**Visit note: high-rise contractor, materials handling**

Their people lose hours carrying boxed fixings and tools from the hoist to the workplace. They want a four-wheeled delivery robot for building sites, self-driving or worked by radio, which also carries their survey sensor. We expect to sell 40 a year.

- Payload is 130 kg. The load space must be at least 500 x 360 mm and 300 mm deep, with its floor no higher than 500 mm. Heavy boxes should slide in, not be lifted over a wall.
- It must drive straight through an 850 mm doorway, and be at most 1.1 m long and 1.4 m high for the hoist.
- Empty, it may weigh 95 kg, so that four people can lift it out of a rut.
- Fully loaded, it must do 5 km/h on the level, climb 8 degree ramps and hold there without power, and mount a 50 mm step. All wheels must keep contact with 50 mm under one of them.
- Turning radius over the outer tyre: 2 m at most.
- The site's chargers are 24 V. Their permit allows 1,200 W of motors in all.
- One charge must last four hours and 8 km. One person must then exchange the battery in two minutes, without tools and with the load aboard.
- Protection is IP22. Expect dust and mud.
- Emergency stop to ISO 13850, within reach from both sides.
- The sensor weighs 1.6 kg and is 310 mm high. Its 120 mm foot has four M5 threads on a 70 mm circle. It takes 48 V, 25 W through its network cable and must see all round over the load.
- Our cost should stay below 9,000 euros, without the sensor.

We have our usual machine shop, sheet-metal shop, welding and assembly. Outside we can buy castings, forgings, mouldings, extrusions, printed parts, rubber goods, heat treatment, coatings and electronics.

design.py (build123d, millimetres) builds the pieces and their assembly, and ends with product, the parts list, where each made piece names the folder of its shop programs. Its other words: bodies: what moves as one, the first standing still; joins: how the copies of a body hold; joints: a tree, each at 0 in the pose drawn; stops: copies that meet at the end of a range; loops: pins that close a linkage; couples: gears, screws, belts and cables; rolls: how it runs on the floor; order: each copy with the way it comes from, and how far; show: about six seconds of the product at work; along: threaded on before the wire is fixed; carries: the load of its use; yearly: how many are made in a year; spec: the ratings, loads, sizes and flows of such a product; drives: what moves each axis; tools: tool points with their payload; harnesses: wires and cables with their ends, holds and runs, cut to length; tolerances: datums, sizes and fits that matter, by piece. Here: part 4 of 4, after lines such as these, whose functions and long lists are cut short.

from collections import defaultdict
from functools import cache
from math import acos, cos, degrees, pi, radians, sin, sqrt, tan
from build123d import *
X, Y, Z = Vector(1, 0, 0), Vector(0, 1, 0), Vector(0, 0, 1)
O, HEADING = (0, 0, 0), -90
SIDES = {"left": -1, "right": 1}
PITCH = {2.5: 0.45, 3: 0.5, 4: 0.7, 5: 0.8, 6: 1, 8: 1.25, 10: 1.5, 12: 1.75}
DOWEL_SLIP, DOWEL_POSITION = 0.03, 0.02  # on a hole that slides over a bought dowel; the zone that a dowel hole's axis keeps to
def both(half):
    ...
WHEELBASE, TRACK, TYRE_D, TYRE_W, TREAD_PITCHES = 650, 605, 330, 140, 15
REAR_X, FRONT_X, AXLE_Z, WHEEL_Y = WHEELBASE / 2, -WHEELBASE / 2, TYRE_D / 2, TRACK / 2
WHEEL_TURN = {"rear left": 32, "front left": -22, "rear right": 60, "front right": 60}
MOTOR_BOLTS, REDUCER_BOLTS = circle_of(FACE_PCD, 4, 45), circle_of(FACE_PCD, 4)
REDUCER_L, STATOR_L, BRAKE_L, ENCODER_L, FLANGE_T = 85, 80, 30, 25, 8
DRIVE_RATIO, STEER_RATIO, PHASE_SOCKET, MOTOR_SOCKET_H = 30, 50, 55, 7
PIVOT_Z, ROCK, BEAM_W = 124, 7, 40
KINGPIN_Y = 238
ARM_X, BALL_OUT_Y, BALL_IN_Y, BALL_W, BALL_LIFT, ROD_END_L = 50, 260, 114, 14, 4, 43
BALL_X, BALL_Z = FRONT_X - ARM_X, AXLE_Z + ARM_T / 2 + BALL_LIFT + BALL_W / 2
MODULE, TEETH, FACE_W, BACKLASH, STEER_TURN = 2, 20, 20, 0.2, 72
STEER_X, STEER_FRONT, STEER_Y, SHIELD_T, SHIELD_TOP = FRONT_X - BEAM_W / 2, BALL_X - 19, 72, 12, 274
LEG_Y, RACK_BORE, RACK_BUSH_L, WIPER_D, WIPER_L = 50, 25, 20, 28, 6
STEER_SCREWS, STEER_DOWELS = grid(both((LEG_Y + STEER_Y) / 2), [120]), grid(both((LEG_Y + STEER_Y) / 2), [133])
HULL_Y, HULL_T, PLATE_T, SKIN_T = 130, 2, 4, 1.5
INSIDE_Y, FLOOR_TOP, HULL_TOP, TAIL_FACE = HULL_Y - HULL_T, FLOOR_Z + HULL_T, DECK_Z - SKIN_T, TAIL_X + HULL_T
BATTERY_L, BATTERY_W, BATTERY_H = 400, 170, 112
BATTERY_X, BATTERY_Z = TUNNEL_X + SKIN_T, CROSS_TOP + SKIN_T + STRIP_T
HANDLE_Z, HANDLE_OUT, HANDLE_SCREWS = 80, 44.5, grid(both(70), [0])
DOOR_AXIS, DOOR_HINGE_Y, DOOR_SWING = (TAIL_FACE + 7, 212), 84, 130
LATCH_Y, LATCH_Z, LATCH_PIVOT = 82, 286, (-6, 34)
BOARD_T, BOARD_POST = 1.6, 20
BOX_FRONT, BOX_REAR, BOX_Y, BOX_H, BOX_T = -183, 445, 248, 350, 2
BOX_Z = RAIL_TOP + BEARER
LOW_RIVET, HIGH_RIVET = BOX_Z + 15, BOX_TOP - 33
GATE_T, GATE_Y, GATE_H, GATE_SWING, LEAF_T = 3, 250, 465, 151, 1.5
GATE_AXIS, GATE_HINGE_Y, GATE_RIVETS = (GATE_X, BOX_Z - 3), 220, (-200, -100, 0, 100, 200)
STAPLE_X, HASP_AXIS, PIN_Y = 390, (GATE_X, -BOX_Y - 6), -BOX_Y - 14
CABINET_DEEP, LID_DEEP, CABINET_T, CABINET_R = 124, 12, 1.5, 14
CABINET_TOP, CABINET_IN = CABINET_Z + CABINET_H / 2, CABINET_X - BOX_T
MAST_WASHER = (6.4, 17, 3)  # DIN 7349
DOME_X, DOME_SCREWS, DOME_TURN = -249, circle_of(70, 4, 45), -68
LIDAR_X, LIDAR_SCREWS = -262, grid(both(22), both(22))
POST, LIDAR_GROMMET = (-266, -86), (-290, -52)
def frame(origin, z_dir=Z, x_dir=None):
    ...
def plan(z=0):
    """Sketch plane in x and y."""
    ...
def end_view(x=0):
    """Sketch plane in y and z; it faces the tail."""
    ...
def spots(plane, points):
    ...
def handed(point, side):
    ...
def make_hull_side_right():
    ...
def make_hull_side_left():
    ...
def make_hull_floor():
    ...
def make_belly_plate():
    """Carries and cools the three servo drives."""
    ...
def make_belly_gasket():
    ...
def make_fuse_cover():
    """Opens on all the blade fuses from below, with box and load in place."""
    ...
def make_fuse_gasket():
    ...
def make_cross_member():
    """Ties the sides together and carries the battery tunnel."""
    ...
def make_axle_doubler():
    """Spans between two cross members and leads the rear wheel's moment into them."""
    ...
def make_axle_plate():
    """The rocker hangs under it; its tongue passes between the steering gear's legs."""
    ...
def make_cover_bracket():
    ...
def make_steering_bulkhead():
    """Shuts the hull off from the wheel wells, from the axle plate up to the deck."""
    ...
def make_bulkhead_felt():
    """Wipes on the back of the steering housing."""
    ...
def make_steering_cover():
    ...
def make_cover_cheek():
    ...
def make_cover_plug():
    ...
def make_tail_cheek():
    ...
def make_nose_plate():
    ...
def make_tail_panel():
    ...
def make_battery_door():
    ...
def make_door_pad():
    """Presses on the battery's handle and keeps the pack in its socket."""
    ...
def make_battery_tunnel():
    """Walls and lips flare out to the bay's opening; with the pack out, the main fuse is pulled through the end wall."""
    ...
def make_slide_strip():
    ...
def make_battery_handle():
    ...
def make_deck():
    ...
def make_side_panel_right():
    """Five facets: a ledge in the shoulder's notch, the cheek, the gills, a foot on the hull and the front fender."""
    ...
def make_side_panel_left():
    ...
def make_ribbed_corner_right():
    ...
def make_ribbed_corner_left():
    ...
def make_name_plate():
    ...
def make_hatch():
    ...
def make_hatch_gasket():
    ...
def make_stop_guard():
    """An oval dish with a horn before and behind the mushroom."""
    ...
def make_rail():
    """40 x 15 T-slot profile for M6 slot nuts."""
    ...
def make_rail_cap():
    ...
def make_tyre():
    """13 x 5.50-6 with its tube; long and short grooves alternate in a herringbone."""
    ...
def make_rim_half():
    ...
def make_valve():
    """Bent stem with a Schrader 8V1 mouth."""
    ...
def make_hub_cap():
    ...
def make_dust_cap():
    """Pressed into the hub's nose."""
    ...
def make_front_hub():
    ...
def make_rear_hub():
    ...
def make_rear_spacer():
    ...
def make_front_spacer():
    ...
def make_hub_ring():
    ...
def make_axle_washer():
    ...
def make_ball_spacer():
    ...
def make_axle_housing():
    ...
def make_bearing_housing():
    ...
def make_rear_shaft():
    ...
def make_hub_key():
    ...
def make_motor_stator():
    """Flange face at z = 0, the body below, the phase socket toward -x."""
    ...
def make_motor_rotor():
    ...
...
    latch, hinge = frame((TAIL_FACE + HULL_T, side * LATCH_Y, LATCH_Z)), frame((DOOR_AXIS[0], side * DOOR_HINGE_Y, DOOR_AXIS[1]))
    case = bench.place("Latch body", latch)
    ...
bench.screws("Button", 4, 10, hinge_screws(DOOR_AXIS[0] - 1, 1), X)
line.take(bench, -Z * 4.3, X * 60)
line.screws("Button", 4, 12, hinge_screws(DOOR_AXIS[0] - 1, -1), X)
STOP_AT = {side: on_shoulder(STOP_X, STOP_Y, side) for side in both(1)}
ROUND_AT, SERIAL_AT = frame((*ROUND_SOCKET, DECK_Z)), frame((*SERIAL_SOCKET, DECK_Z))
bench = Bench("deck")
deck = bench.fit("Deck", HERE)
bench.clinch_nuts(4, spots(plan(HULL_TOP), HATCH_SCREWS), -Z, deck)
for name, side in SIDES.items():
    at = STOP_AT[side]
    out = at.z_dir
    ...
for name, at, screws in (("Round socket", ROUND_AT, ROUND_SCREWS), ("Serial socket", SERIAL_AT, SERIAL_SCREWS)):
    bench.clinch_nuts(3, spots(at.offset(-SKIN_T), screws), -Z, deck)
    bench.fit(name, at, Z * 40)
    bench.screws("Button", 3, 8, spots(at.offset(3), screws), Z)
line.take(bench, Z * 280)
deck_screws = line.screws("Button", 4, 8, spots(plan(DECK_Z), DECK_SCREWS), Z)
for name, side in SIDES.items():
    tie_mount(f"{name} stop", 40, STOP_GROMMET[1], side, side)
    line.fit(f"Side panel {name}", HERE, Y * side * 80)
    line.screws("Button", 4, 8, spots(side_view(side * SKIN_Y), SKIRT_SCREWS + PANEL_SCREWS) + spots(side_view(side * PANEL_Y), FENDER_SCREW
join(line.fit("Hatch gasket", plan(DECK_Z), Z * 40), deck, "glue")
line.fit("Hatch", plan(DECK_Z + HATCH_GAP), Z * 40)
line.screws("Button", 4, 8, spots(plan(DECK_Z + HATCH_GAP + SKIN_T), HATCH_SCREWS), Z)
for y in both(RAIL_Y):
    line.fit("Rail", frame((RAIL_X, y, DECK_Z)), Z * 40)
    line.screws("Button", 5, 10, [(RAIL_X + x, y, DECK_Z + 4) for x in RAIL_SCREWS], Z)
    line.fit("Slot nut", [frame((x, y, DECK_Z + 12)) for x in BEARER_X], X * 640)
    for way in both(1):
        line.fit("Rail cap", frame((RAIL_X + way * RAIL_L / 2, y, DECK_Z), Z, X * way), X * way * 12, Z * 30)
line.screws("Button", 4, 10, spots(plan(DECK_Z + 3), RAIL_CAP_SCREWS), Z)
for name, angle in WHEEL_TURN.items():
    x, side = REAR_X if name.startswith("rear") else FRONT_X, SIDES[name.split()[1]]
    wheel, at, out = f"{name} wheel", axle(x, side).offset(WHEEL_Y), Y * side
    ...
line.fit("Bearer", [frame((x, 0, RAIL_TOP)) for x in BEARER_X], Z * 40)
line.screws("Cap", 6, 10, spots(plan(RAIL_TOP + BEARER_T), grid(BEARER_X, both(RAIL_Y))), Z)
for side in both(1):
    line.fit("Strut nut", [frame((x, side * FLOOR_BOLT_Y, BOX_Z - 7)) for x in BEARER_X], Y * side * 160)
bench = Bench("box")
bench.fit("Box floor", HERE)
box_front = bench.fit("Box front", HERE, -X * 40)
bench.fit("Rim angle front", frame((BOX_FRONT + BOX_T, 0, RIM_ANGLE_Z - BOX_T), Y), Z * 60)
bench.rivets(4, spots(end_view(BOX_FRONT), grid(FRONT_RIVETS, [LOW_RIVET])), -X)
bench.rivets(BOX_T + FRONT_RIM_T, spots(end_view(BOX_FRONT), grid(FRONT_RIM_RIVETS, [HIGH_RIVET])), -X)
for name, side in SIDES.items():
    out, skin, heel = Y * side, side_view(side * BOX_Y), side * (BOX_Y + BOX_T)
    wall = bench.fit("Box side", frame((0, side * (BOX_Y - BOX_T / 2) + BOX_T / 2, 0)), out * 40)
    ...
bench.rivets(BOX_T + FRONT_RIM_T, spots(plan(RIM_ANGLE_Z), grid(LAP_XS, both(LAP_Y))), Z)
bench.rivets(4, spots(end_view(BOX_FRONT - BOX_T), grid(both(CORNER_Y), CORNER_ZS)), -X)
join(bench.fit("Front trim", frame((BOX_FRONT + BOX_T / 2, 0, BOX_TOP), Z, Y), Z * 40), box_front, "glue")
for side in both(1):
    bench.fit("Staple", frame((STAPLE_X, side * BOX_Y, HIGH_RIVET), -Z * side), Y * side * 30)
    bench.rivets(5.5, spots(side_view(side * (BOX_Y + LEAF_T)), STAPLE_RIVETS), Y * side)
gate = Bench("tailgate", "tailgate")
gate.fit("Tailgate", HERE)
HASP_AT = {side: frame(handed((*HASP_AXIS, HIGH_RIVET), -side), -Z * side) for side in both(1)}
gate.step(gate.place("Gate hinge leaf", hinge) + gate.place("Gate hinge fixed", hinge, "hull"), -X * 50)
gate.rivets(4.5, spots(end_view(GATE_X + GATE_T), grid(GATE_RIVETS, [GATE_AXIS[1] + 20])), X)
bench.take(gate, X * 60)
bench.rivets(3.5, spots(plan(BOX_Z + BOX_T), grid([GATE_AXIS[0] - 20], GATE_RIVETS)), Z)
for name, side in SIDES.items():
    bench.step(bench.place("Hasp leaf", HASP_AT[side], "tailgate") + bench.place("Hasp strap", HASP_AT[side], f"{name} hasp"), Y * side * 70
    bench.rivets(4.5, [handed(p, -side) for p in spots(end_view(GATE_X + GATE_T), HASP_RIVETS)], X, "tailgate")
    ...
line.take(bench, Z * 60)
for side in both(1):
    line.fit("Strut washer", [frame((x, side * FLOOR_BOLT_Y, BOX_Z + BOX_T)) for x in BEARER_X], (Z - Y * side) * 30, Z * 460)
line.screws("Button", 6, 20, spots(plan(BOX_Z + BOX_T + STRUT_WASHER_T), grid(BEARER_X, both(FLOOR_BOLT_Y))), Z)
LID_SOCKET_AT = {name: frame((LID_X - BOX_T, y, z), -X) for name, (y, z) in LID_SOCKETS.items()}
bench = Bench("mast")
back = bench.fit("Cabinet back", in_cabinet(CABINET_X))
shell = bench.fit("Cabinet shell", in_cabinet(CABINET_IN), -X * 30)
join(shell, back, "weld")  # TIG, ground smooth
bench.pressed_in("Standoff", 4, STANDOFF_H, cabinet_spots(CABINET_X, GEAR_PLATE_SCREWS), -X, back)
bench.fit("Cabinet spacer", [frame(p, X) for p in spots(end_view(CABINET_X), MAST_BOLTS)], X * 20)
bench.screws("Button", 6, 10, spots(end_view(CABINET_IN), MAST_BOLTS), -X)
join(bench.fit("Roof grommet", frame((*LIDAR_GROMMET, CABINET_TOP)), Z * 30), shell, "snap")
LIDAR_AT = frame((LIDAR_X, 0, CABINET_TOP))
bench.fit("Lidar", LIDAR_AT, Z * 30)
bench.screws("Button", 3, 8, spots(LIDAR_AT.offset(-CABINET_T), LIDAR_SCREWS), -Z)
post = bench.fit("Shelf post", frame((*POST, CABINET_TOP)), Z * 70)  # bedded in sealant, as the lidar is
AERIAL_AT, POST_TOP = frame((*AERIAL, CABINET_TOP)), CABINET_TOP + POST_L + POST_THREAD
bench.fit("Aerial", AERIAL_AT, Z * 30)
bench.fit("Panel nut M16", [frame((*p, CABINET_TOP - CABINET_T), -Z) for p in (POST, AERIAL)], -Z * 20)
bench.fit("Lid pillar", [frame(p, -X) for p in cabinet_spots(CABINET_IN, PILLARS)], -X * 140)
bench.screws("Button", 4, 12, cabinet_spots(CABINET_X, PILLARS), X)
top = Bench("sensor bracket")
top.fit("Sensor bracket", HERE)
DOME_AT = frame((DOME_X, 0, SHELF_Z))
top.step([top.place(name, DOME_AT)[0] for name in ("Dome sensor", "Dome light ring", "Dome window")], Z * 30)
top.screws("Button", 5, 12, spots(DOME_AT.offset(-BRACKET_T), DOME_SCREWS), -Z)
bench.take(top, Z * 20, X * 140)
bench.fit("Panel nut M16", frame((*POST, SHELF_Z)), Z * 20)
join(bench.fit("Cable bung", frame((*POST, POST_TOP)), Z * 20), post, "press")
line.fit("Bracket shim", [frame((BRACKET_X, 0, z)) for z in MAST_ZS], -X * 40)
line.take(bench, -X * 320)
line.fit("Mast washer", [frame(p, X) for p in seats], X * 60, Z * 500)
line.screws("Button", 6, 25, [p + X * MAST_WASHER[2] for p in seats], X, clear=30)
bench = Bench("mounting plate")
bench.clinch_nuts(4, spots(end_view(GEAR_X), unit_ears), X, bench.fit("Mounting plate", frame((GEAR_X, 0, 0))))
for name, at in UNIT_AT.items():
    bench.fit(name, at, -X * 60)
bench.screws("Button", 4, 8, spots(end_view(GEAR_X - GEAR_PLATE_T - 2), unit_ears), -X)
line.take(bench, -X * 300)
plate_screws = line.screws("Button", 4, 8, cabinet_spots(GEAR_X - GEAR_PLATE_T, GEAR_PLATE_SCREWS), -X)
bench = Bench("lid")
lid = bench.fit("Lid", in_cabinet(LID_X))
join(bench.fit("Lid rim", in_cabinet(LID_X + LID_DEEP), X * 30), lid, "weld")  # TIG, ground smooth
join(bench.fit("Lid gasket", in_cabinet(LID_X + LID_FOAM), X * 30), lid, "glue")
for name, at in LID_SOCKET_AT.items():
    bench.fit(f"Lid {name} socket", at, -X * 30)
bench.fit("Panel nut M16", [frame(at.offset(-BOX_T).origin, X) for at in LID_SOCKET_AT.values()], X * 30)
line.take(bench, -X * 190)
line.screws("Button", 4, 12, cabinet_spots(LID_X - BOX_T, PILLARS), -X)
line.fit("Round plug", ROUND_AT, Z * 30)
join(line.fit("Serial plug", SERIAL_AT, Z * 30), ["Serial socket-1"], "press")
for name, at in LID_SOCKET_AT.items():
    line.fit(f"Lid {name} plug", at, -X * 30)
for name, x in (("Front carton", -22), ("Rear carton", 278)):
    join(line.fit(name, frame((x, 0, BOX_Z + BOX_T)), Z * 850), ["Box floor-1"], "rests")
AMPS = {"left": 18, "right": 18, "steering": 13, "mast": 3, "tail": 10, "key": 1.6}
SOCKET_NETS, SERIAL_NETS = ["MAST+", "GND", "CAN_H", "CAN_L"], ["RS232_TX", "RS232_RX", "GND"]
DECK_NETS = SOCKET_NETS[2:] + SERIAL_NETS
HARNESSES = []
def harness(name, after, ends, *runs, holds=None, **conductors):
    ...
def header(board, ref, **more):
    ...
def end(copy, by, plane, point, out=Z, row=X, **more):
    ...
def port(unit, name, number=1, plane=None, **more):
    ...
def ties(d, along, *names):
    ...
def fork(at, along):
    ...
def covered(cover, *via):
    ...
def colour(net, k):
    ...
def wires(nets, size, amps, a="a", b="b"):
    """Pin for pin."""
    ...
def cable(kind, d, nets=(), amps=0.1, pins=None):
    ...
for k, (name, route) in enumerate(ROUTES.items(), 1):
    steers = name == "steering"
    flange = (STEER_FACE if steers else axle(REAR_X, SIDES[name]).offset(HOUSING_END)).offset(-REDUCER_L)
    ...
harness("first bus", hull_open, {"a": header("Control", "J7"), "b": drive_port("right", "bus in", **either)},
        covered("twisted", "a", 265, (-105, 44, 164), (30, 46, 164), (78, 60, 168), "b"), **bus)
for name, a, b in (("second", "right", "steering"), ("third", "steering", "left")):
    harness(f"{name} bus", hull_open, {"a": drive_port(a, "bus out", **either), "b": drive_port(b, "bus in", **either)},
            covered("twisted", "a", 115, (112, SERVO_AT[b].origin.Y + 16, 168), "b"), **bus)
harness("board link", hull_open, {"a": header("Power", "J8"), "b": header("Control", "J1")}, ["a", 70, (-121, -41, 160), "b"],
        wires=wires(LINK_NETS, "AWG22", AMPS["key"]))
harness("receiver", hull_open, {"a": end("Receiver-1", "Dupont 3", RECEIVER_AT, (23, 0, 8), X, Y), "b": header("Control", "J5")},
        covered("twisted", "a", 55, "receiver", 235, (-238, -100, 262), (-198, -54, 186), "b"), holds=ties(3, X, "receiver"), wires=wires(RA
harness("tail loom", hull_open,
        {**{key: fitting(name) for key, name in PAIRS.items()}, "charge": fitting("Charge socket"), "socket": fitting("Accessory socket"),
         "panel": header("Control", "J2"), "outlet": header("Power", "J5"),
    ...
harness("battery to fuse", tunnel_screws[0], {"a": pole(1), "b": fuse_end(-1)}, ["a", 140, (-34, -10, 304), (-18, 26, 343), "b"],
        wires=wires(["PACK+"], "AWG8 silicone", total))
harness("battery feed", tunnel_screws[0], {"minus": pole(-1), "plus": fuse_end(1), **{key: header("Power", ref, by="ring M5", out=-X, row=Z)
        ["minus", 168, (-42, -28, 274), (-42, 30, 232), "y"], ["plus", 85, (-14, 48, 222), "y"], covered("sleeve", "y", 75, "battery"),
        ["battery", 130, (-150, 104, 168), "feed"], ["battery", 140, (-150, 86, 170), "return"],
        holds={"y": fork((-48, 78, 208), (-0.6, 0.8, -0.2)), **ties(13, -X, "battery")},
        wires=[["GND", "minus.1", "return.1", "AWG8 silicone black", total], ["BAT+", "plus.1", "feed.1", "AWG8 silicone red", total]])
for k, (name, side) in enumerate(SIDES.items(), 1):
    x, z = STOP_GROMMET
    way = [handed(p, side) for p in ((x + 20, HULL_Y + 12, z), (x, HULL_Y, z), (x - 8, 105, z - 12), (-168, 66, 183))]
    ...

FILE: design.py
harness("deck sockets", deck_screws[0],
        {"round": end("Round socket-1", "lead", ROUND_AT, (0, 0, -14), -Z), "serial": end("Serial socket-1", "JST PH 3", SERIAL_AT, (0, 0, -10), -Z, Y),
         "data": header("Control", "J6"), "outlet": header("Power", "J6")},
        ["round", 53, "y1"], covered("twisted", "serial", 107, (-410, -5, 322), "y1"), covered("braid", "y1", 130, "deck", 135, "deck low", 80, "y2"),
        covered("twisted", "y2", 135, (-135, -76, 194), (-165, -48, 172), "data"), covered("twisted", "y2", 170, (-40, -58, 186), "outlet"),
        holds={"y1": fork((-392, -60, 322), (1, -1, 0)), "y2": fork((-125, -98, 228), (0.5, 0.5, -0.7)), **ties(7, X, "deck", "deck low")},
        wires=[["MAST+", "outlet.2", "round.1", "AWG16 silicone red", AMPS["mast"]], ["GND", "outlet.1", "round.2", "AWG16 silicone black", AMPS["mast"]],
               *[[net, f"data.{k + 1}", pin, f"AWG24 {colour(net, k)}", 0.1]
                 for k, (net, pin) in enumerate(zip(DECK_NETS, ("round.3", "round.4", "serial.1", "serial.2", "serial.3")))]])

# ---- the two looped cables from the deck to the cabinet
lid_plug = lambda name, poles: end(f"Lid {name} socket-1", f"M12 {poles}", LID_SOCKET_AT[name], (0, 0, LID_PLUG_TOP), drawn=f"Lid {name} plug-1")
harness("mast power", "Lid serial plug-1",
        {"a": end("Round socket-1", "M17 4", ROUND_AT, (0, 0, ROUND_PLUG_TOP), drawn="Round plug-1"), "b": lid_plug("power", 4)},
        ["a", 255, (-408, -50, 478), (-422, -78, 526), (-428, -80, 574), (-412, -80, 610), "b"], cables=cable("4x0.75 twisted-pair cable", 6.5, SOCKET_NETS, AMPS["mast"]))
harness("mast serial", "Lid serial plug-1",
        {"a": end("Serial socket-1", "D-sub 9", SERIAL_AT, (0, 0, SERIAL_PLUG_TOP), row=Y, drawn="Serial plug-1"), "b": lid_plug("serial", 5)},
        {"via": ["a", 355, (-400, 20, 450), (-374, -18, 460), (-392, -70, 428), (-464, -82, 416), (-464, -82, 484), "b"], "dressed": True},
        cables=cable("3x0.25 screened cable", 4.5, SERIAL_NETS, pins=(2, 3, 5)))

# ---- cabinet
cabinet_open = plate_screws[0]
lid_header = lambda name: end(f"Lid {name} socket-1", "Micro-Fit 2x2", LID_SOCKET_AT[name], (0, 0, -12), -Z, keyed="each lead reaches only its own socket")
harness("lid power", cabinet_open, {"a": lid_header("power"), "b": port("Converter", "in"), "can": port("Computer", "can")},
        covered("twisted", "a", 160, (-285, -86, 648), (-290, -52, 670), "b"), covered("twisted", "a", 175, (-275, -92, 578), (-295, -68, 530), "can"),
        wires=[*wires(SOCKET_NETS[:2], "AWG20", AMPS["mast"]), ["CAN_H", "a.3", "can.1", "AWG24 yellow", 0.1], ["CAN_L", "a.4", "can.2", "AWG24 blue", 0.1]])
harness("lid serial", cabinet_open, {"a": lid_header("serial"), "b": port("Computer", "serial")},
        covered("twisted", "a", 165, (-288, -76, 452), (-298, -36, 444), "b"), wires=wires(SERIAL_NETS, "AWG24", 0.1))
for outlet, unit, point, amps in (("out 1", "Computer", (-298, -25, 585), 2.5), ("out 2", "Router", (-288, -3, 680), 3)):
    harness(f"{unit.lower()} supply", cabinet_open, {"a": port("Converter", outlet, keyed="both outlets are alike"), "b": port(unit, "supply")},
            covered("twisted", "a", 105, point, "b"), wires=wires(["+12V", "GND"], "AWG20", amps))
SENSOR_NETS, PATCH = ["+5V_USB", "GND", "SENSOR_TX", "SENSOR_RX"], cable("black Cat6 patch cable", 5, amps=0.5)
harness("inertial sensor", cabinet_open, {"a": port("Inertial sensor", "data"), "b": port("Computer", "imu", keyed="labelled")},
        covered("twisted", "a", 130, (-295, 60, 585), "b"), wires=wires(SENSOR_NETS, "AWG26", 0.1))
harness("lidar", cabinet_open, {"a": end("Lidar-1", "lead", LIDAR_AT, (-22, -28, 16), -Y), "b": port("Computer", "lidar", keyed="labelled", fitted_in_place=True)},
        ["a", 35, "roof", 320, (-316, -38, 700), (-312, -8, 560), "b"],
        holds={"roof": {"by": "Roof grommet-1", "at": (*LIDAR_GROMMET, CABINET_TOP - 1), "along": -Z}}, cables=cable("4x0.14 twisted-pair cable", 3.5, SENSOR_NETS, 0.4))
harness("network", cabinet_open, {"a": port("Computer", "lan"), "b": port("Router", "lan", keyed="labelled")},
        ["a", 205, (-320, 24, 590), (-314, 34, 675), "b"], cables=PATCH)
recess = frame(DOME_AT.origin, Z, X.rotate(Axis.Z, DOME_TURN))
harness("dome", cabinet_open,
        {"a": port("Router", "poe", keyed="labelled", fitted_in_place=True), "b": end("Dome sensor-1", "RJ45", recess, (DOME_SOCKET[0], 0, DOME_SOCKET[1]), X, Y)},
        ["a", 305, (-302, -16, 728), (-276, -72, 742), (*POST, CABINET_TOP - 10), (*POST, CABINET_TOP + POST_L / 2), "bung", 100, "b"],
        holds={"bung": {"by": "Cable bung-1", "at": (*POST, POST_TOP - 2), "along": Z}}, cables=PATCH)
harness("aerial", cabinet_open, {"a": port("Router", "aerial"), "b": end("Aerial-1", "lead", AERIAL_AT, (0, 0, -12), -Z)},
        ["a", 95, "b"], cables=cable("RG174 coax", 2.8, amps=0.1))


if __name__ == "__main__":
    assembly = Compound(children=[
        AT["Hull floor"][0] * make_hull_floor(),  # Hull floor-1
        *[place * make_standoff(3, BOARD_POST) for place in AT["Standoff M3x20"]],  # Standoff M3x20
        *[place * make_stud(4, 12) for place in AT["Stud M4x12"]],  # Stud M4x12
        *[place * make_clinch_nut(4) for place in AT["Clinch nut M4"]],  # Clinch nut M4
        AT["Hull side left"][0] * make_hull_side_left(),  # Hull side left-1
        *[place * make_axle_doubler() for place in AT["Axle doubler"]],  # Axle doubler
        *[place * make_weld_nut() for place in AT["Weld nut"]],  # Weld nut
        *[place * make_clinch_nut(5) for place in AT["Clinch nut M5"]],  # Clinch nut M5
        *[place * make_standoff(4, 12) for place in AT["Standoff M4x12"]],  # Standoff M4x12
        AT["Hull side right"][0] * make_hull_side_right(),  # Hull side right-1
        *[place * make_cross_member() for place in AT["Cross member"]],  # Cross member
        AT["Axle plate"][0] * make_axle_plate(),  # Axle plate-1
        AT["Steering bulkhead"][0] * make_steering_bulkhead(),  # Steering bulkhead-1
        AT["Bulkhead felt"][0] * make_bulkhead_felt(),  # Bulkhead felt-1
        *[place * make_rocker_pad() for place in AT["Rocker pad"]],  # Rocker pad
        *[place * make_grommet(HULL_T, 4) for place in AT["Hull grommet"]],  # Hull grommet
        *[place * make_bearing_housing() for place in AT["Bearing housing"]],  # Bearing housing
        *[place * make_inner_ring(6005) for place in AT["Bearing 6005 inner ring"]],  # Bearing 6005 inner ring
        *[place * make_outer_ring(6005) for place in AT["Bearing 6005 outer ring"]],  # Bearing 6005 outer ring
        *[place * make_rear_shaft() for place in AT["Rear shaft"]],  # Rear shaft
        *[place * make_rear_spacer() for place in AT["Rear spacer"]],  # Rear spacer
        *[place * make_inner_ring(6205) for place in AT["Bearing 6205 inner ring"]],  # Bearing 6205 inner ring
        *[place * make_outer_ring(6205) for place in AT["Bearing 6205 outer ring"]],  # Bearing 6205 outer ring
        *[place * make_lip_seal() for place in AT["Lip seal"]],  # Lip seal
        *[place * make_hub_key() for place in AT["Hub key"]],  # Hub key
        *[place * make_rear_hub() for place in AT["Rear hub"]],  # Rear hub
        *[place * make_axle_washer() for place in AT["Axle washer"]],  # Axle washer
        *[place * make_lock_nut(12) for place in AT["Lock nut M12"]],  # Lock nut M12

        *[place * make_reducer_case() for place in AT["Drive reducer case"]],  # Drive reducer case
        *[place * make_reducer_input() for place in AT["Drive reducer input"]],  # Drive reducer input
        *[place * make_reducer_output() for place in AT["Drive reducer output"]],  # Drive reducer output
        *[place * make_cap_screw(5, 20) for place in AT["Cap screw M5x20"]],  # Cap screw M5x20
        *[place * make_motor_stator() for place in AT["Drive motor stator"]],  # Drive motor stator
        *[place * make_motor_rotor() for place in AT["Drive motor rotor"]],  # Drive motor rotor
        *[place * make_motor_brake() for place in AT["Drive motor brake"]],  # Drive motor brake
        *[place * make_motor_encoder() for place in AT["Drive motor encoder"]],  # Drive motor encoder
        *[place * make_cap_screw(5, 16) for place in AT["Cap screw M5x16"]],  # Cap screw M5x16
        *[place * make_axle_housing() for place in AT["Axle housing"]],  # Axle housing
        *[place * make_hollow_dowel() for place in AT["Hollow dowel"]],  # Hollow dowel
        *[place * make_cap_screw(8, 130) for place in AT["Cap screw M8x130"]],  # Cap screw M8x130
        AT["Front beam"][0] * make_front_beam(),  # Front beam-1
        *[place * make_flanged_bush(16) for place in AT["Pivot bush"]],  # Pivot bush
        *[place * make_flanged_bush(10) for place in AT["Kingpin bush"]],  # Kingpin bush
        *[place * make_dust_ring() for place in AT["Dust ring"]],  # Dust ring
        AT["Pivot sleeve"][0] * make_pivot_sleeve(),  # Pivot sleeve-1
        *[place * make_kingpin_sleeve() for place in AT["Kingpin sleeve"]],  # Kingpin sleeve
        AT["Pivot bracket"][0] * make_pivot_bracket(),  # Pivot bracket-1
        *[place * make_dowel(8, 12) for place in AT["Dowel 8x12"]],  # Dowel 8x12
        *[place * make_cap_screw(8, 20) for place in AT["Cap screw M8x20"]],  # Cap screw M8x20
        *[place * make_knuckle() for place in AT["Knuckle"]],  # Knuckle
        *[place * make_stub_axle() for place in AT["Stub axle"]],  # Stub axle
        *[place * make_hub_ring() for place in AT["Hub ring"]],  # Hub ring
        *[place * make_front_hub() for place in AT["Front hub"]],  # Front hub
        *[place * make_inner_ring(6204) for place in AT["Bearing 6204 inner ring"]],  # Bearing 6204 inner ring
        *[place * make_outer_ring(6204) for place in AT["Bearing 6204 outer ring"]],  # Bearing 6204 outer ring
        *[place * make_front_spacer() for place in AT["Front spacer"]],  # Front spacer
        *[place * make_kingpin() for place in AT["Kingpin"]],  # Kingpin
        *[place * make_washer(10) for place in AT["Washer M10"]],  # Washer M10
        *[place * make_lock_nut(10) for place in AT["Lock nut M10"]],  # Lock nut M10
        AT["Pivot pin"][0] * make_pivot_pin(),  # Pivot pin-1
        AT["Belly plate"][0] * make_belly_plate(),  # Belly plate-1
        AT["Belly gasket"][0] * make_belly_gasket(),  # Belly gasket-1
        *[place * make_brake_resistor() for place in AT["Brake resistor"]],  # Brake resistor
        AT["Fuse gasket"][0] * make_fuse_gasket(),  # Fuse gasket-1
        AT["Fuse cover"][0] * make_fuse_cover(),  # Fuse cover-1
        *[place * make_servo_drive() for place in AT["Servo drive"]],  # Servo drive
        *[place * make_lock_nut(4) for place in AT["Lock nut M4"]],  # Lock nut M4
        *[place * make_button_screw(4, 8) for place in AT["Button screw M4x8"]],  # Button screw M4x8
        AT["Power board"][0] * make_power_board(),  # Power board-1
        AT["Control board"][0] * make_control_board(),  # Control board-1
        *[place * make_button_screw(3, 8) for place in AT["Button screw M3x8"]],  # Button screw M3x8
        AT["Steering reducer case"][0] * make_reducer_case(),  # Steering reducer case-1
        AT["Steering reducer input"][0] * make_reducer_input(),  # Steering reducer input-1
        AT["Steering reducer output"][0] * make_reducer_output(),  # Steering reducer output-1
        AT["Steering motor stator"][0] * make_motor_stator(),  # Steering motor stator-1
        AT["Steering motor rotor"][0] * make_motor_rotor(),  # Steering motor rotor-1
        AT["Steering motor encoder"][0] * make_motor_encoder(),  # Steering motor encoder-1
        AT["Rack"][0] * make_rack(),  # Rack-1
        AT["Steering housing"][0] * make_steering_housing(),  # Steering housing-1
        *[place * make_rack_bush() for place in AT["Rack bush"]],  # Rack bush
        *[place * make_rack_wiper() for place in AT["Rack wiper"]],  # Rack wiper
        AT["Rack stop screw"][0] * make_set_screw(10, 20, 5),  # Rack stop screw-1
        *[place * make_cap_screw(10, 35) for place in AT["Cap screw M10x35"]],  # Cap screw M10x35
        *[place * make_dowel(6, 24) for place in AT["Dowel 6x24"]],  # Dowel 6x24
        *[place * make_cap_screw(10, 30) for place in AT["Cap screw M10x30"]],  # Cap screw M10x30
        *[place * make_tie_rod() for place in AT["Tie rod"]],  # Tie rod
        *[place * make_nut(10, 5) for place in AT["Jam nut M10"]],  # Jam nut M10
        *[place * make_rod_end() for place in AT["Rod end"]],  # Rod end
        *[place * make_rod_end_ball() for place in AT["Rod end ball"]],  # Rod end ball
        *[place * make_ball_spacer() for place in AT["Ball spacer"]],  # Ball spacer
        *[place * make_cap_screw(10, 40) for place in AT["Cap screw M10x40"]],  # Cap screw M10x40
        *[place * make_button_screw(4, 12) for place in AT["Button screw M4x12"]],  # Button screw M4x12
        AT["Pinion"][0] * make_pinion(),  # Pinion-1
        AT["Pinion set screw"][0] * make_set_screw(5, 8),  # Pinion set screw-1
        AT["Cover bracket"][0] * make_cover_bracket(),  # Cover bracket-1
        *[place * make_button_screw(5, 8) for place in AT["Button screw M5x8"]],  # Button screw M5x8
        AT["Steering cover"][0] * make_steering_cover(),  # Steering cover-1
        *[place * make_cover_cheek() for place in AT["Cover cheek"]],  # Cover cheek
        AT["Cover plug"][0] * make_cover_plug(),  # Cover plug-1
        *[place * make_button_screw(5, 12) for place in AT["Button screw M5x12"]],  # Button screw M5x12
        AT["Nose plate"][0] * make_nose_plate(),  # Nose plate-1
        AT["Receiver"][0] * make_receiver(),  # Receiver-1
        AT["Tail panel"][0] * make_tail_panel(),  # Tail panel-1
        *[place * make_tail_cheek() for place in AT["Tail cheek"]],  # Tail cheek
        AT["Charge socket"][0] * make_charge_socket(),  # Charge socket-1
        *[place * make_panel_nut(22) for place in AT["Panel nut M22"]],  # Panel nut M22
        AT["Accessory socket"][0] * make_accessory_socket(),  # Accessory socket-1
        AT["Key switch"][0] * make_key_switch(),  # Key switch-1
        AT["Brake button"][0] * make_push_button(),  # Brake button-1
        *[place * make_panel_nut(16) for place in AT["Panel nut M16"]],  # Panel nut M16
        AT["Power button"][0] * make_push_button(),  # Power button-1
        AT["Voltmeter"][0] * make_voltmeter(),  # Voltmeter-1
        AT["Charge cap"][0] * make_charge_cap(),  # Charge cap-1
        AT["Socket cap"][0] * make_socket_cap(),  # Socket cap-1
        *[place * make_tie_mount() for place in AT["Tie mount"]],  # Tie mount
        AT["Battery tunnel"][0] * make_battery_tunnel(),  # Battery tunnel-1
        *[place * make_stud(3, 12) for place in AT["Stud M3x12"]],  # Stud M3x12
        AT["Battery socket"][0] * make_battery_socket(),  # Battery socket-1
        AT["Fuse holder"][0] * make_fuse_holder(),  # Fuse holder-1
        *[place * make_lock_nut(3) for place in AT["Lock nut M3"]],  # Lock nut M3
        *[place * make_slide_strip() for place in AT["Slide strip"]],  # Slide strip
        *[place * make_countersunk_screw(4, 12) for place in AT["Countersunk screw M4x12"]],  # Countersunk screw M4x12
        AT["Battery"][0] * make_battery(),  # Battery-1
        AT["Battery handle"][0] * make_battery_handle(),  # Battery handle-1
        *[place * make_button_screw(5, 10) for place in AT["Button screw M5x10"]],  # Button screw M5x10
        AT["Battery door"][0] * make_battery_door(),  # Battery door-1
        AT["Door pad"][0] * make_door_pad(),  # Door pad-1
        *[place * make_latch_body() for place in AT["Latch body"]],  # Latch body
        *[place * make_latch_lever() for place in AT["Latch lever"]],  # Latch lever
        *[place * make_door_hinge_leaf() for place in AT["Door hinge leaf"]],  # Door hinge leaf
        *[place * make_door_hinge_fixed() for place in AT["Door hinge fixed"]],  # Door hinge fixed
        *[place * make_button_screw(4, 10) for place in AT["Button screw M4x10"]],  # Button screw M4x10
        AT["Deck"][0] * make_deck(),  # Deck-1
        *[place * make_stop_guard() for place in AT["Stop guard"]],  # Stop guard
        *[place * make_stop_switch() for place in AT["Stop switch"]],  # Stop switch
        *[place * make_stop_mushroom() for place in AT["Stop mushroom"]],  # Stop mushroom
        AT["Ribbed corner left"][0] * make_ribbed_corner_left(),  # Ribbed corner left-1
        *[place * make_tapping_screw() for place in AT["Tapping screw"]],  # Tapping screw
        *[place * make_name_plate() for place in AT["Name plate"]],  # Name plate
        AT["Ribbed corner right"][0] * make_ribbed_corner_right(),  # Ribbed corner right-1
        *[place * make_clinch_nut(3) for place in AT["Clinch nut M3"]],  # Clinch nut M3
        AT["Round socket"][0] * make_round_socket(),  # Round socket-1
        AT["Serial socket"][0] * make_serial_socket(),  # Serial socket-1
        AT["Side panel left"][0] * make_side_panel_left(),  # Side panel left-1
        AT["Side panel right"][0] * make_side_panel_right(),  # Side panel right-1
        AT["Hatch gasket"][0] * make_hatch_gasket(),  # Hatch gasket-1
        AT["Hatch"][0] * make_hatch(),  # Hatch-1
        *[place * make_rail() for place in AT["Rail"]],  # Rail
        *[place * make_slot_nut() for place in AT["Slot nut"]],  # Slot nut
        *[place * make_rail_cap() for place in AT["Rail cap"]],  # Rail cap
        *[place * make_rim_half() for place in AT["Rim half"]],  # Rim half
        *[place * make_valve() for place in AT["Valve"]],  # Valve
        *[place * make_tyre() for place in AT["Tyre"]],  # Tyre
        *[place * make_cap_screw(6, 12) for place in AT["Cap screw M6x12"]],  # Cap screw M6x12
        *[place * make_lock_nut(6) for place in AT["Lock nut M6"]],  # Lock nut M6
        *[place * make_cap_screw(8, 12) for place in AT["Cap screw M8x12"]],  # Cap screw M8x12
        *[place * make_dust_cap() for place in AT["Dust cap"]],  # Dust cap
        *[place * make_hub_cap() for place in AT["Hub cap"]],  # Hub cap
        *[place * make_bearer() for place in AT["Bearer"]],  # Bearer
        *[place * make_cap_screw(6, 10) for place in AT["Cap screw M6x10"]],  # Cap screw M6x10
        *[place * make_strut_nut() for place in AT["Strut nut"]],  # Strut nut
        AT["Box floor"][0] * make_box_floor(),  # Box floor-1
        AT["Box front"][0] * make_box_front(),  # Box front-1
        AT["Rim angle front"][0] * make_rim_angle_front(),  # Rim angle front-1
        *[place * make_rivet(4) for place in AT["Rivet 4x4"]],  # Rivet 4x4
        *[place * make_rivet(5) for place in AT["Rivet 4x5"]],  # Rivet 4x5
        *[place * make_box_side() for place in AT["Box side"]],  # Box side
        AT["Rim angle left"][0] * make_rim_angle_left(),  # Rim angle left-1
        *[place * make_front_corner() for place in AT["Front corner"]],  # Front corner
        *[place * make_rear_corner() for place in AT["Rear corner"]],  # Rear corner
        *[place * make_side_trim() for place in AT["Side trim"]],  # Side trim
        AT["Rim angle right"][0] * make_rim_angle_right(),  # Rim angle right-1
        AT["Front trim"][0] * make_front_trim(),  # Front trim-1
        *[place * make_rivet(5.5) for place in AT["Rivet 4x5.5"]],  # Rivet 4x5.5
        AT["Tailgate"][0] * make_tailgate(),  # Tailgate-1
        *[place * make_staple() for place in AT["Staple"]],  # Staple
        *[place * make_hasp_leaf() for place in AT["Hasp leaf"]],  # Hasp leaf
        *[place * make_hasp_strap() for place in AT["Hasp strap"]],  # Hasp strap
        *[place * make_eye_bolt() for place in AT["Eye bolt"]],  # Eye bolt
        AT["Gate hinge leaf"][0] * make_gate_hinge_leaf(),  # Gate hinge leaf-1
        AT["Gate hinge fixed"][0] * make_gate_hinge_fixed(),  # Gate hinge fixed-1
        *[place * make_rivet(4.5) for place in AT["Rivet 4x4.5"]],  # Rivet 4x4.5
        *[place * make_rivet(3.5) for place in AT["Rivet 4x3.5"]],  # Rivet 4x3.5
        *[place * make_strut_washer() for place in AT["Strut washer"]],  # Strut washer
        *[place * make_button_screw(6, 20) for place in AT["Button screw M6x20"]],  # Button screw M6x20
        AT["Cabinet back"][0] * make_cabinet_back(),  # Cabinet back-1
        AT["Cabinet shell"][0] * make_cabinet_shell(),  # Cabinet shell-1
        *[place * make_standoff(4, 10) for place in AT["Standoff M4x10"]],  # Standoff M4x10
        *[place * make_cabinet_spacer() for place in AT["Cabinet spacer"]],  # Cabinet spacer
        *[place * make_button_screw(6, 10) for place in AT["Button screw M6x10"]],  # Button screw M6x10
        AT["Roof grommet"][0] * make_grommet(CABINET_T, 3.6),  # Roof grommet-1
        AT["Lidar"][0] * make_lidar(),  # Lidar-1
        AT["Shelf post"][0] * make_shelf_post(),  # Shelf post-1
        AT["Aerial"][0] * make_aerial(),  # Aerial-1
        *[place * make_lid_pillar() for place in AT["Lid pillar"]],  # Lid pillar
        AT["Sensor bracket"][0] * make_sensor_bracket(),  # Sensor bracket-1
        AT["Dome sensor"][0] * make_dome_sensor(),  # Dome sensor-1
        AT["Dome light ring"][0] * make_dome_light_ring(),  # Dome light ring-1
        AT["Dome window"][0] * make_dome_window(),  # Dome window-1
        AT["Cable bung"][0] * make_cable_bung(),  # Cable bung-1
        *[place * make_bracket_shim() for place in AT["Bracket shim"]],  # Bracket shim
        *[place * make_ring(*MAST_WASHER) for place in AT["Mast washer"]],  # Mast washer
        *[place * make_button_screw(6, 25) for place in AT["Button screw M6x25"]],  # Button screw M6x25
        AT["Mounting plate"][0] * make_mounting_plate(),  # Mounting plate-1
        AT["Computer"][0] * make_cabinet_unit("Computer"),  # Computer-1
        AT["Converter"][0] * make_cabinet_unit("Converter"),  # Converter-1
        AT["Router"][0] * make_cabinet_unit("Router"),  # Router-1
        AT["Inertial sensor"][0] * make_cabinet_unit("Inertial sensor"),  # Inertial sensor-1
        AT["Lid"][0] * make_lid(),  # Lid-1
        AT["Lid rim"][0] * make_lid_rim(),  # Lid rim-1
        AT["Lid gasket"][0] * make_lid_gasket(),  # Lid gasket-1
        AT["Lid power socket"][0] * make_lid_socket("power"),  # Lid power socket-1
        AT["Lid serial socket"][0] * make_lid_socket("serial"),  # Lid serial socket-1
        AT["Lid power plug"][0] * make_lid_plug("power"),  # Lid power plug-1
        AT["Lid serial plug"][0] * make_lid_plug("serial"),  # Lid serial plug-1
        AT["Round plug"][0] * make_round_plug(),  # Round plug-1
        AT["Serial plug"][0] * make_serial_plug(),  # Serial plug-1
        AT["Front carton"][0] * make_carton(236, 396, 327),  # Front carton-1
        AT["Rear carton"][0] * make_carton(280, 396, 305),  # Rear carton-1
    ])


def made(material, finish, *names, **more):
    return {name: {"folder": name.lower().replace(" ", "_"), "material": material, "finish": finish, **more} for name in names}


def bought(what, finish, material, grams, **more):
    return {"bought": what, "finish": finish, "material": material, "grams": grams, **more}


def threads(plane, points, d, depth, male=False, pitch=None):
    return [{"male": male, "d": d, "pitch": pitch or PITCH[d], "from": p, "to": p + plane.z_dir * depth} for p in spots(plane, points)]


def stem_thread(d):
    return threads(plan(), [(0, 0)], d, -12, True, 1)


def drive_unit(kind, ratio, motor):
    gears = f"planetary reducer, 60 mm frame, two stages, {ratio}:1, 50 N m, 90 N m peak, 150 N m at an emergency stop, 3.2 kN radial"
    return {f"{kind} reducer case": bought(gears, "aluminium", ALLOY, 750, threads=threads(plan(-REDUCER_L), MOTOR_BOLTS, 5, 12)),
            f"{kind} reducer input": bought(gears, "steel", C45, 150),
            f"{kind} reducer output": bought(gears, "steel", C45, 300),
            f"{kind} motor stator": bought(motor, BLACK, ALLOY, 850),
            f"{kind} motor rotor": bought(motor, "steel", C45, 350),
            f"{kind} motor encoder": bought(motor, PLASTIC, "PA6-GF30", 90)}


DC01, S235, C45, ALLOY, SHEET_ALLOY, PROFILE = "steel DC01", "mild steel S235", "steel C45", "aluminium 6061-T6", "aluminium 5052-H32", "aluminium 6063-T6"
BLACK, PLASTIC, WHITE = "#17181c paint", "black plastic", "#e9eaea paint"
DRIVE_MOTOR = "brushless servo motor 24 V 400 W 3000 rpm 1.27 N m, 60 mm frame, with 1024-line magnetic encoder and spring-applied brake 2 N m"
STEER_MOTOR = "brushless servo motor 24 V 400 W 3000 rpm 1.27 N m, 60 mm frame, with multi-turn absolute magnetic encoder"
DOME = "3D lidar and camera dome sensor, PoE 48 V 25 W"
STOP = "emergency stop button 16 mm, latching, twist to release, 1 NC, 24 V 3 A"
LATCH, DOOR_HINGE = "flush lever latch 102 x 32", "die-cast stop hinge 36 x 40"
GATE_HINGE, HASP = "continuous hinge 60 x 440 x 1.5", "hasp and staple 80 mm"
ROD_END = "rod end SI 10, ISO 12240-4, M10 female"
CODING = {"power": "A-coded, 4 poles, 4 A", "serial": "B-coded, 5 poles, 4 A"}
ONE = [(0, 0)]

PIECES = {
    **made(DC01, BLACK, "Hull floor", "Hull side left", "Hull side right", "Cross member", "Nose plate", "Tail panel", "Battery door", "Battery tunnel", "Rim half",
           "Steering bulkhead", "Steering cover", "Cover cheek", "Tail cheek"),
    **made(DC01, "#1d2029 paint", "Side panel left", "Side panel right"),
    **made(DC01, WHITE, "Deck", "Hatch"),
    **made(S235, BLACK, "Axle doubler", "Axle plate", "Cover bracket"),
    **made(C45, BLACK, "Pivot bracket"),

    **made(C45, "chrome", "Rack"),
    **made("stainless steel 420", "stainless steel", "Kingpin sleeve", "Pivot sleeve"),
    **made(C45, "blackened steel", "Rear shaft", "Stub axle", "Front hub", "Rear hub", "Pinion", "Rear spacer", "Front spacer", "Hub ring", "Axle washer"),
    **made("alloy steel 42CrMo4", "blackened steel", "Knuckle", "Kingpin", "Pivot pin"),  # bar as quenched and tempered
    **made("stainless steel 303", "stainless steel", "Tie rod", "Ball spacer"),
    **made("stainless steel 304", "stainless steel", "Battery handle"),
    **made(ALLOY, BLACK, "Front beam", "Dust cap", "Steering housing"),
    **made(ALLOY, "aluminium", "Bearing housing", "Lid pillar", "Cabinet spacer"),
    **made(ALLOY, "aluminium", "Shelf post", threads=threads(plan(-2), ONE, 16, -7, True, 1) + threads(plan(POST_L + 2), ONE, 16, POST_THREAD - 2, True, 1)),
    **made(PROFILE, "aluminium", "Axle housing", "Rail", "Bearer", "Rim angle left", "Rim angle right", "Rim angle front"),
    **made(PROFILE, BLACK, "Front corner", "Rear corner"),
    **made(SHEET_ALLOY, "aluminium", "Box floor", "Box front", "Box side", "Sensor bracket", "Bracket shim", "Mounting plate"),
    **made(SHEET_ALLOY, WHITE, "Tailgate"),
    **made(SHEET_ALLOY, BLACK, "Belly plate", "Fuse cover"),
    **made(SHEET_ALLOY, "#d5d8dc paint", "Cabinet back", "Cabinet shell", "Lid", "Lid rim"),
    **made(SHEET_ALLOY, "dark grey paint", "Name plate"),
    **made("PA12", PLASTIC, "Ribbed corner left", "Ribbed corner right", "Rail cap", "Hub cap"),
    **made("PA12", "#d9b91c plastic", "Stop guard"),
    **made("PVC", PLASTIC, "Side trim", "Front trim"),
    **made("acetal (POM)", "white plastic", "Slide strip"),
    **made("rubber EPDM", "black rubber", "Rocker pad", "Belly gasket", "Fuse gasket"),
    **made("felt", "dark grey felt", "Bulkhead felt"),  # oiled
    **made("foam", "black rubber", "Door pad", "Hatch gasket", "Lid gasket"),  # closed-cell EPDM, self-adhesive
    **made("FR4", "green", "Power board", "Control board"),
    **drive_unit("Drive", DRIVE_RATIO, DRIVE_MOTOR),
    **drive_unit("Steering", STEER_RATIO, STEER_MOTOR),
    "Drive motor brake": bought(DRIVE_MOTOR, "dark grey paint", C45, 450),
    "Tyre": bought("pneumatic tyre 13 x 5.50-6 with tube", "#2b2927 rubber", "rubber NR", 1900),
    "Valve": bought("bent tyre tube valve TR87", "black rubber", "rubber NR", 8),
    "Lip seal": bought("radial shaft seal 32 x 52 x 7", "black rubber", "rubber NBR", 14),
    "Hub key": bought("parallel key DIN 6885 A 6 x 6 x 25", "steel", C45, 7),
    "Rod end": bought(ROD_END, "zinc steel", C45, 60, threads=threads(end_view(ROD_END_L), ONE, 10, -20)),
    "Rod end ball": bought(ROD_END, "chrome", "bearing steel 100Cr6", 16),
    **{name: bought(f"self-lubricating flanged bush, graphite-plugged bronze, 16 x 20 x {length}", "bronze", "phosphor bronze", grams)
       for name, length, grams in (("Pivot bush", 18, 20), ("Kingpin bush", 12, 14))},
    "Dust ring": bought("O-ring 24 x 2.5", "black rubber", "rubber NBR", 0.5),
    "Rack bush": bought("PTFE-lined wrapped bush 22 x 25 x 20, ISO 3547", "bronze", "phosphor bronze", 17),
    "Rack wiper": bought("rod wiper seal 22 x 28 x 6", "black rubber", "rubber NBR", 2),
    "Rack stop screw": bought("dog-point set screw ISO 4028 M10 x 20", "blackened steel", C45, 9, threads=threads(plan(5), ONE, 10, 15, True)),
    "Pinion set screw": bought("cup-point set screw ISO 4029 M5 x 8", "blackened steel", C45, 1, threads=threads(plan(), ONE, 5, 8, True)),
    "Dowel 8x12": bought("dowel pin ISO 8734 8 m6 x 12", "steel", "bearing steel 100Cr6", 5),
    "Dowel 6x24": bought("dowel pin ISO 8734 6 m6 x 24", "steel", "bearing steel 100Cr6", 5),
    "Hollow dowel": bought("hollow dowel, slotted spring pin for M8, 10 x 8.4 x 14", "steel", "spring steel", 2.5),
    "Mast washer": bought("heavy washer DIN 7349 M6", "zinc steel", S235, 5),
    "Cover plug": bought("hexagon blanking plug M16", "nickel", "brass C360", 25, threads=threads(plan(), ONE, 16, -8, True, 1)),
    "Servo drive": bought("servo drive 24 V 20 A, 50 A peak, CAN, with logic supply, safe torque off, brake switch and braking chopper", BLACK, ALLOY, 300),
    "Brake resistor": bought("aluminium-housed braking resistor 3.9 ohm, 100 W on steel sheet, 250 W for two minutes", "aluminium", ALLOY, 220),
    "Battery": bought("LiFePO4 battery pack 24 V 36 Ah with BMS protection and thermistor", "#26272a paint", DC01, 9000,
                      threads=threads(end_view(BATTERY_L), [(u, HANDLE_Z) for u, _ in HANDLE_SCREWS], 5, -10)),
    "Battery socket": bought("blind-mate battery connector with floating contacts, 2 poles, 75 A", PLASTIC, "PBT-GF30 V0", 45),
    "Fuse holder": bought("maxi blade fuse holder with screw terminals and fuse 32 V 70 A", PLASTIC, "PA6-GF30 V0", 50),
    "Receiver": bought("radio receiver 2.4 GHz, SBUS, 5 V 0.3 W", PLASTIC, "ABS", 15),
    "Stop switch": bought(STOP, PLASTIC, "PA6", 14, threads=stem_thread(16)),
    "Stop mushroom": bought(STOP, "#c0281e plastic", "PA6", 6),
    "Charge socket": bought("charging socket 22 mm, 2 poles, 30 V 15 A", "chrome", "zinc", 25, threads=stem_thread(22)),
    "Charge cap": bought("push-on socket cap 22 mm", "#c0281e rubber", "silicone", 4),
    "Accessory socket": bought("circular socket 22 mm, 4 poles, 30 V 15 A", "chrome", "zinc", 25, threads=stem_thread(22)),
    "Socket cap": bought("socket cap with strap 20 mm", "dark grey rubber", "silicone", 5),
    "Key switch": bought("key switch 22 mm, 24 V 3 A", "chrome", "zinc", 45, threads=stem_thread(22)),
    "Brake button": bought("sealed push button 16 mm, 24 V 2 A", "stainless steel", "stainless steel 304", 15, threads=stem_thread(16)),
    "Power button": bought("sealed push button 16 mm, 24 V 2 A", "stainless steel", "stainless steel 304", 15, threads=stem_thread(16)),
    "Voltmeter": bought("panel voltmeter 8 to 60 V 0.2 W", "dark grey plastic", "PC", 25, threads=stem_thread(16)),
    "Round socket": bought("flanged circular socket 20 mm, 4 poles, 30 V 15 A", "chrome", "zinc", 30, threads=threads(plan(4), ONE, 20, 11, True, 1)),
    "Round plug": bought("circular plug 20 mm, 4 poles, 30 V 15 A", PLASTIC, "PA6-GF30", 25, threads=threads(plan(5), ONE, 20, 10, pitch=1)),
    "Serial plug": bought("DE-9 plug with hood", PLASTIC, "ABS", 20),
    **{f"Lid {name} plug": bought(f"M12 plug, {coding}", PLASTIC, "TPU", 12, threads=threads(plan(4), ONE, 12, 8, pitch=1)) for name, coding in CODING.items()},
    "Serial socket": bought("sealed DE-9 socket on a flange, with rear header", "chrome", "zinc", 15),
    **{f"Lid {name} socket": bought(f"M12 panel socket with rear header, {coding}", "nickel", "brass C360", 20,
                                    threads=stem_thread(16) + threads(plan(3), ONE, 12, 9, True, 1)) for name, coding in CODING.items()},
    **{f"Panel nut M{d}": bought(f"panel nut M{d} x 1", PLASTIC, "PA6-GF30", 2, threads=threads(plan(), ONE, d, 4, pitch=1)) for d in (16, 22)},
    "Hull grommet": bought("membrane grommet for a 16 hole in 2 mm", "black rubber", "rubber EPDM", 2),
    "Roof grommet": bought("sealing grommet for a 3.5 cable, 16 hole in 1.5 mm", "black rubber", "rubber EPDM", 2),
    "Cable bung": bought("split sealing bung for a 5 cable in a 10 bore", "black rubber", "rubber EPDM", 1),
    "Tie mount": bought("self-adhesive cable tie mount 19 x 19", PLASTIC, "PA6", 1),
    "Latch body": bought(LATCH, BLACK, "zinc", 70),
    "Latch lever": bought(LATCH, BLACK, "zinc", 45),
    "Door hinge fixed": bought(DOOR_HINGE, BLACK, "zinc", 25),
    "Door hinge leaf": bought(DOOR_HINGE, BLACK, "zinc", 18),
    "Gate hinge fixed": bought(GATE_HINGE, "aluminium", SHEET_ALLOY, 85),
    "Gate hinge leaf": bought(GATE_HINGE, "aluminium", SHEET_ALLOY, 70),
    "Hasp leaf": bought(HASP, "stainless steel", "stainless steel 304", 20),
    "Hasp strap": bought(HASP, "stainless steel", "stainless steel 304", 25),
    "Staple": bought("staple plate for a hasp 80 mm", "stainless steel", "stainless steel 304", 15),
    "Eye bolt": bought("eye bolt M6 x 50", "zinc steel", S235, 22, threads=threads(plan(10), ONE, 6, -50, True)),
    "Slot nut": bought("T-slot nut M6 for slot 10", "zinc steel", S235, 15, threads=threads(plan(2.5), ONE, 6, -7)),
    "Strut nut": bought("strut channel nut M6", "zinc steel", S235, 30, threads=threads(plan(), ONE, 6, -6)),
    "Strut washer": bought("strut channel square washer 40 x 40 x 5 for M6", "zinc steel", S235, 60),
    "Weld nut": bought("hexagon weld nut DIN 929 M8", BLACK, S235, 6, threads=threads(plan(), ONE, 8, 6.5)),
    "Aerial": bought("sealed puck aerial 2.4 and 5 GHz, M16 stud, with SMA lead", PLASTIC, "ASA", 35, threads=stem_thread(16)),
    "Lidar": bought("2D lidar 40 m, 5 V 2 W, serial", PLASTIC, "PC", 105, threads=threads(plan(), LIDAR_SCREWS, 3, 8)),
    "Dome sensor": bought(DOME, BLACK, ALLOY, 1350, threads=threads(plan(), DOME_SCREWS, 5, 10)),
    "Dome light ring": bought(DOME, "#3f9a62 plastic", "PC", 10),
    "Dome window": bought(DOME, "#08090c plastic", "PC", 240),
    "Computer": bought("fanless computer 12 V 25 W with CAN and RS-232", BLACK, ALLOY, 750),
    "Converter": bought("DC-DC converter 24 V to 12 V 72 W", "aluminium", ALLOY, 150),
    "Router": bought("wireless router 12 V 5 W with one PoE port 48 V 30 W", "dark grey plastic", "ABS", 180),
    "Inertial sensor": bought("inertial sensor 5 V 0.3 W", "#d9731c paint", ALLOY, 40),
    "Front carton": bought("carton 236 x 396 x 327", "#cdbda6 paint", "card", 500, prop=True),
    "Rear carton": bought("carton 280 x 396 x 305", "#cdbda6 paint", "card", 500, prop=True),
    **STOCK,
}


def joint(name, kind, on_body, moves, at, axis, **more):
    return {"name": name, "type": kind, "on": on_body, "moves": moves, "at": at, "axis": axis, **more}


RACK_RATE = radians(MODULE * TEETH / 2)  # mm a degree
JOINTS = [
    joint("rocker", "hinge", "hull", "beam", (FRONT_X, 0, PIVOT_Z), X, range=both(ROCK), holds_by="load"),  # the ground sets it
    joint("steering", "hinge", "beam", "pinion", STEER_FACE.origin, X, range=both(STEER_TURN)),
    joint("steering rotor", "hinge", "beam", "steering rotor", STEER_FACE.offset(-REDUCER_L).origin, X),
    joint("rack", "slide", "beam", "rack", RACK_AT.origin, Y, range=both(round(STEER_TURN * RACK_RATE, 1) + 0.1)),
    joint("battery door", "hinge", "hull", "door", (DOOR_AXIS[0], 0, DOOR_AXIS[1]), Y, range=[0, DOOR_SWING], holds_by="hand",
          after={"left latch": 80, "right latch": 80}),
    joint("battery", "slide", "hull", "battery", (BATTERY_X, 0, BATTERY_Z), X, range=[0, 480], comes_out=True,
          after={"left latch": 80, "right latch": 80, "battery door": DOOR_SWING}),
    joint("tailgate", "hinge", "hull", "tailgate", (GATE_AXIS[0], 0, GATE_AXIS[1]), Y, range=[0, GATE_SWING], holds_by="hand", after={"left hasp": 90, "right hasp": 90}),
]
LOOPS, STOPS = [], [{"joint": "battery door", "at": DOOR_SWING, "between": ["Door hinge leaf-1", "Door hinge fixed-1"]}]
COUPLES = [{"follows": "rack", "drive": "steering", "ratio": RACK_RATE, "between": ["Rack-1", "Pinion-1"]},
           {"follows": "steering rotor", "drive": "steering", "ratio": STEER_RATIO, "between": ["Steering reducer input-1", "Steering reducer output-1"], "unit": True}]

# The servo drives limit the motors' current to these torques, which the reducers bear. With the full load the rear wheels
# need 181 N m together on a 50 mm step, so it is taken at 0.5 m/s.
DRIVES = [{"joint": "steering", "by": ["Steering motor stator-1", "Steering motor rotor-1"], "rated": 40, "peak": 60, "speed": 360, "brake": False}]
for k, (name, side) in enumerate(SIDES.items(), 1):
    rear, front, rotor = f"rear {name} wheel", f"front {name} wheel", f"rear {name} rotor"
    JOINTS += [
        joint(rear, "hinge", "hull", rear, (REAR_X, side * WHEEL_Y, AXLE_Z), -Y),
        joint(rotor, "hinge", "hull", rotor, (REAR_X, side * HULL_Y, AXLE_Z), -Y),
        # kingpin and tie rod have no range of their own: they follow the rack, 33 degrees out and 27 in
        joint(f"{name} kingpin", "hinge", "beam", f"{name} knuckle", (FRONT_X, side * KINGPIN_Y, AXLE_Z), Z),
        joint(front, "hinge", f"{name} knuckle", front, (FRONT_X, side * WHEEL_Y, AXLE_Z), -Y),
        joint(f"{name} tie rod", "ball", "rack", f"{name} tie rod", (BALL_X, side * BALL_IN_Y, BALL_Z), Y),
        joint(f"{name} latch", "hinge", "door", f"{name} latch", (TAIL_FACE + HULL_T + LATCH_PIVOT[0], side * LATCH_Y, LATCH_Z + LATCH_PIVOT[1]), -Y,
              range=[0, 80], holds_by=[f"Latch body-{k}", f"Latch lever-{k}"]),
        joint(f"{name} stop button", "slide", "hull", f"{name} stop button", STOP_AT[side].origin, -STOP_AT[side].z_dir,
              range=[0, 4], holds_by=[f"Stop switch-{k}", f"Stop mushroom-{k}"]),
        joint(f"{name} hasp", "hinge", "tailgate", f"{name} hasp", HASP_AT[side].origin, HASP_AT[side].z_dir, range=[0, 180], holds_by="hand"),
        joint(f"{name} pin", "slide", "hull", f"{name} pin", handed((STAPLE_X, PIN_Y, HIGH_RIVET), -side), Z, range=[0, 70], loose=True),
    ]
    LOOPS.append({"between": [f"{name} tie rod", f"{name} knuckle"], "type": "ball", "at": (BALL_X, side * BALL_OUT_Y, BALL_Z), "axis": Z})
    STOPS.append({"joint": "rocker", "at": side * ROCK, "between": ["Front beam-1", f"Rocker pad-{k}"]})
    COUPLES.append({"follows": rotor, "drive": rear, "ratio": DRIVE_RATIO, "between": [f"Drive reducer input-{k}", f"Drive reducer output-{k}"], "unit": True})
    DRIVES.append({"joint": rear, "by": [f"Drive motor stator-{k}", f"Drive motor rotor-{k}"], "rated": 35, "peak": 90, "speed": 600, "brake": True})


def headed(value):
    """A record with each point and direction in it turned by HEADING."""
    if isinstance(value, Vector) or isinstance(value, tuple) and len(value) == 3 and all(isinstance(v, (int, float)) for v in value):
        return [round(v, 4) for v in Vector(value).rotate(Axis.Z, HEADING)]
    if isinstance(value, dict):
        return {key: headed(v) for key, v in value.items()}
    return [headed(v) for v in value] if isinstance(value, (list, tuple)) else value


def dowelled(face, seat):
    """Close positions for the steering gear's two dowel holes, from the face that they stand on; seat is a depth within them."""
    axes = [list(p) for p in spots(face.offset(seat), STEER_DOWELS)]
    return {"general": "ISO 2768-mK", "datums": [list(spots(face, [(LEG_Y + 2, PIVOT_Z)])[0]), *axes],
            "features": [{"at": at, "size": "H7", "position": DOWEL_POSITION, "ra": 0.8} for at in axes]}


# Steering housings and beams interchange. The pivot bracket is set square on the welded hull and reamed with it, and stays with that hull.
TOLERANCES = {"Front beam": dowelled(end_view(-BEAM_W / 2), SHIELD_T / 2), "Steering housing": dowelled(end_view(STEER_X), -SHIELD_T / 2),
              "together": [["Pivot bracket", "Axle plate"]]}
CARGO_KG = 130

product = {
    "name": "Building-site delivery robot",
    "yearly": 40,
    "pieces": PIECES,
    "bodies": BODIES,
    "joins": JOINS,
    "tolerances": TOLERANCES,
    "joints": headed(JOINTS),
    "stops": STOPS,
    "loops": headed(LOOPS),
    "couples": COUPLES,
    "drives": DRIVES,
    "rolls": {"along": headed(-X), "wheels": [[f"{name} wheel", f"Tyre-{k}"] for k, name in enumerate(WHEEL_TURN, 1)]},
    "tools": [{"on": "Box floor-1", "at": headed(((BOX_FRONT + BOX_REAR) / 2, 0, BOX_Z + BOX_T)), "payload_kg": CARGO_KG}],
    "carries": [{"on": ["Box floor-1"], "newtons": round(CARGO_KG * 9.81)}],
    "harnesses": headed(HARNESSES),
    "order": headed(ORDER),
    "show": [{"move": {"roll": 700}, "seconds": 1.5},
             {"move": {"steering": STEER_TURN, "roll": 850}, "seconds": 0.7},
             {"move": {"steering": -STEER_TURN, "roll": 1100}, "seconds": 1.2},
             {"move": {"steering": 0, "roll": 1400}, "seconds": 0.8},
             {"move": {"left pin": 70, "right pin": 70}, "seconds": 0.4},
             {"move": {"left hasp": 90, "right hasp": 90}, "seconds": 0.4},
             {"move": {"tailgate": GATE_SWING}, "seconds": 1.2}],
    "spec": {"size": [TRACK + TYRE_W, WHEELBASE + TYRE_D, 1228], "grams": 93400, "volts": 24, "watts": 1200, "ip": 22},
}
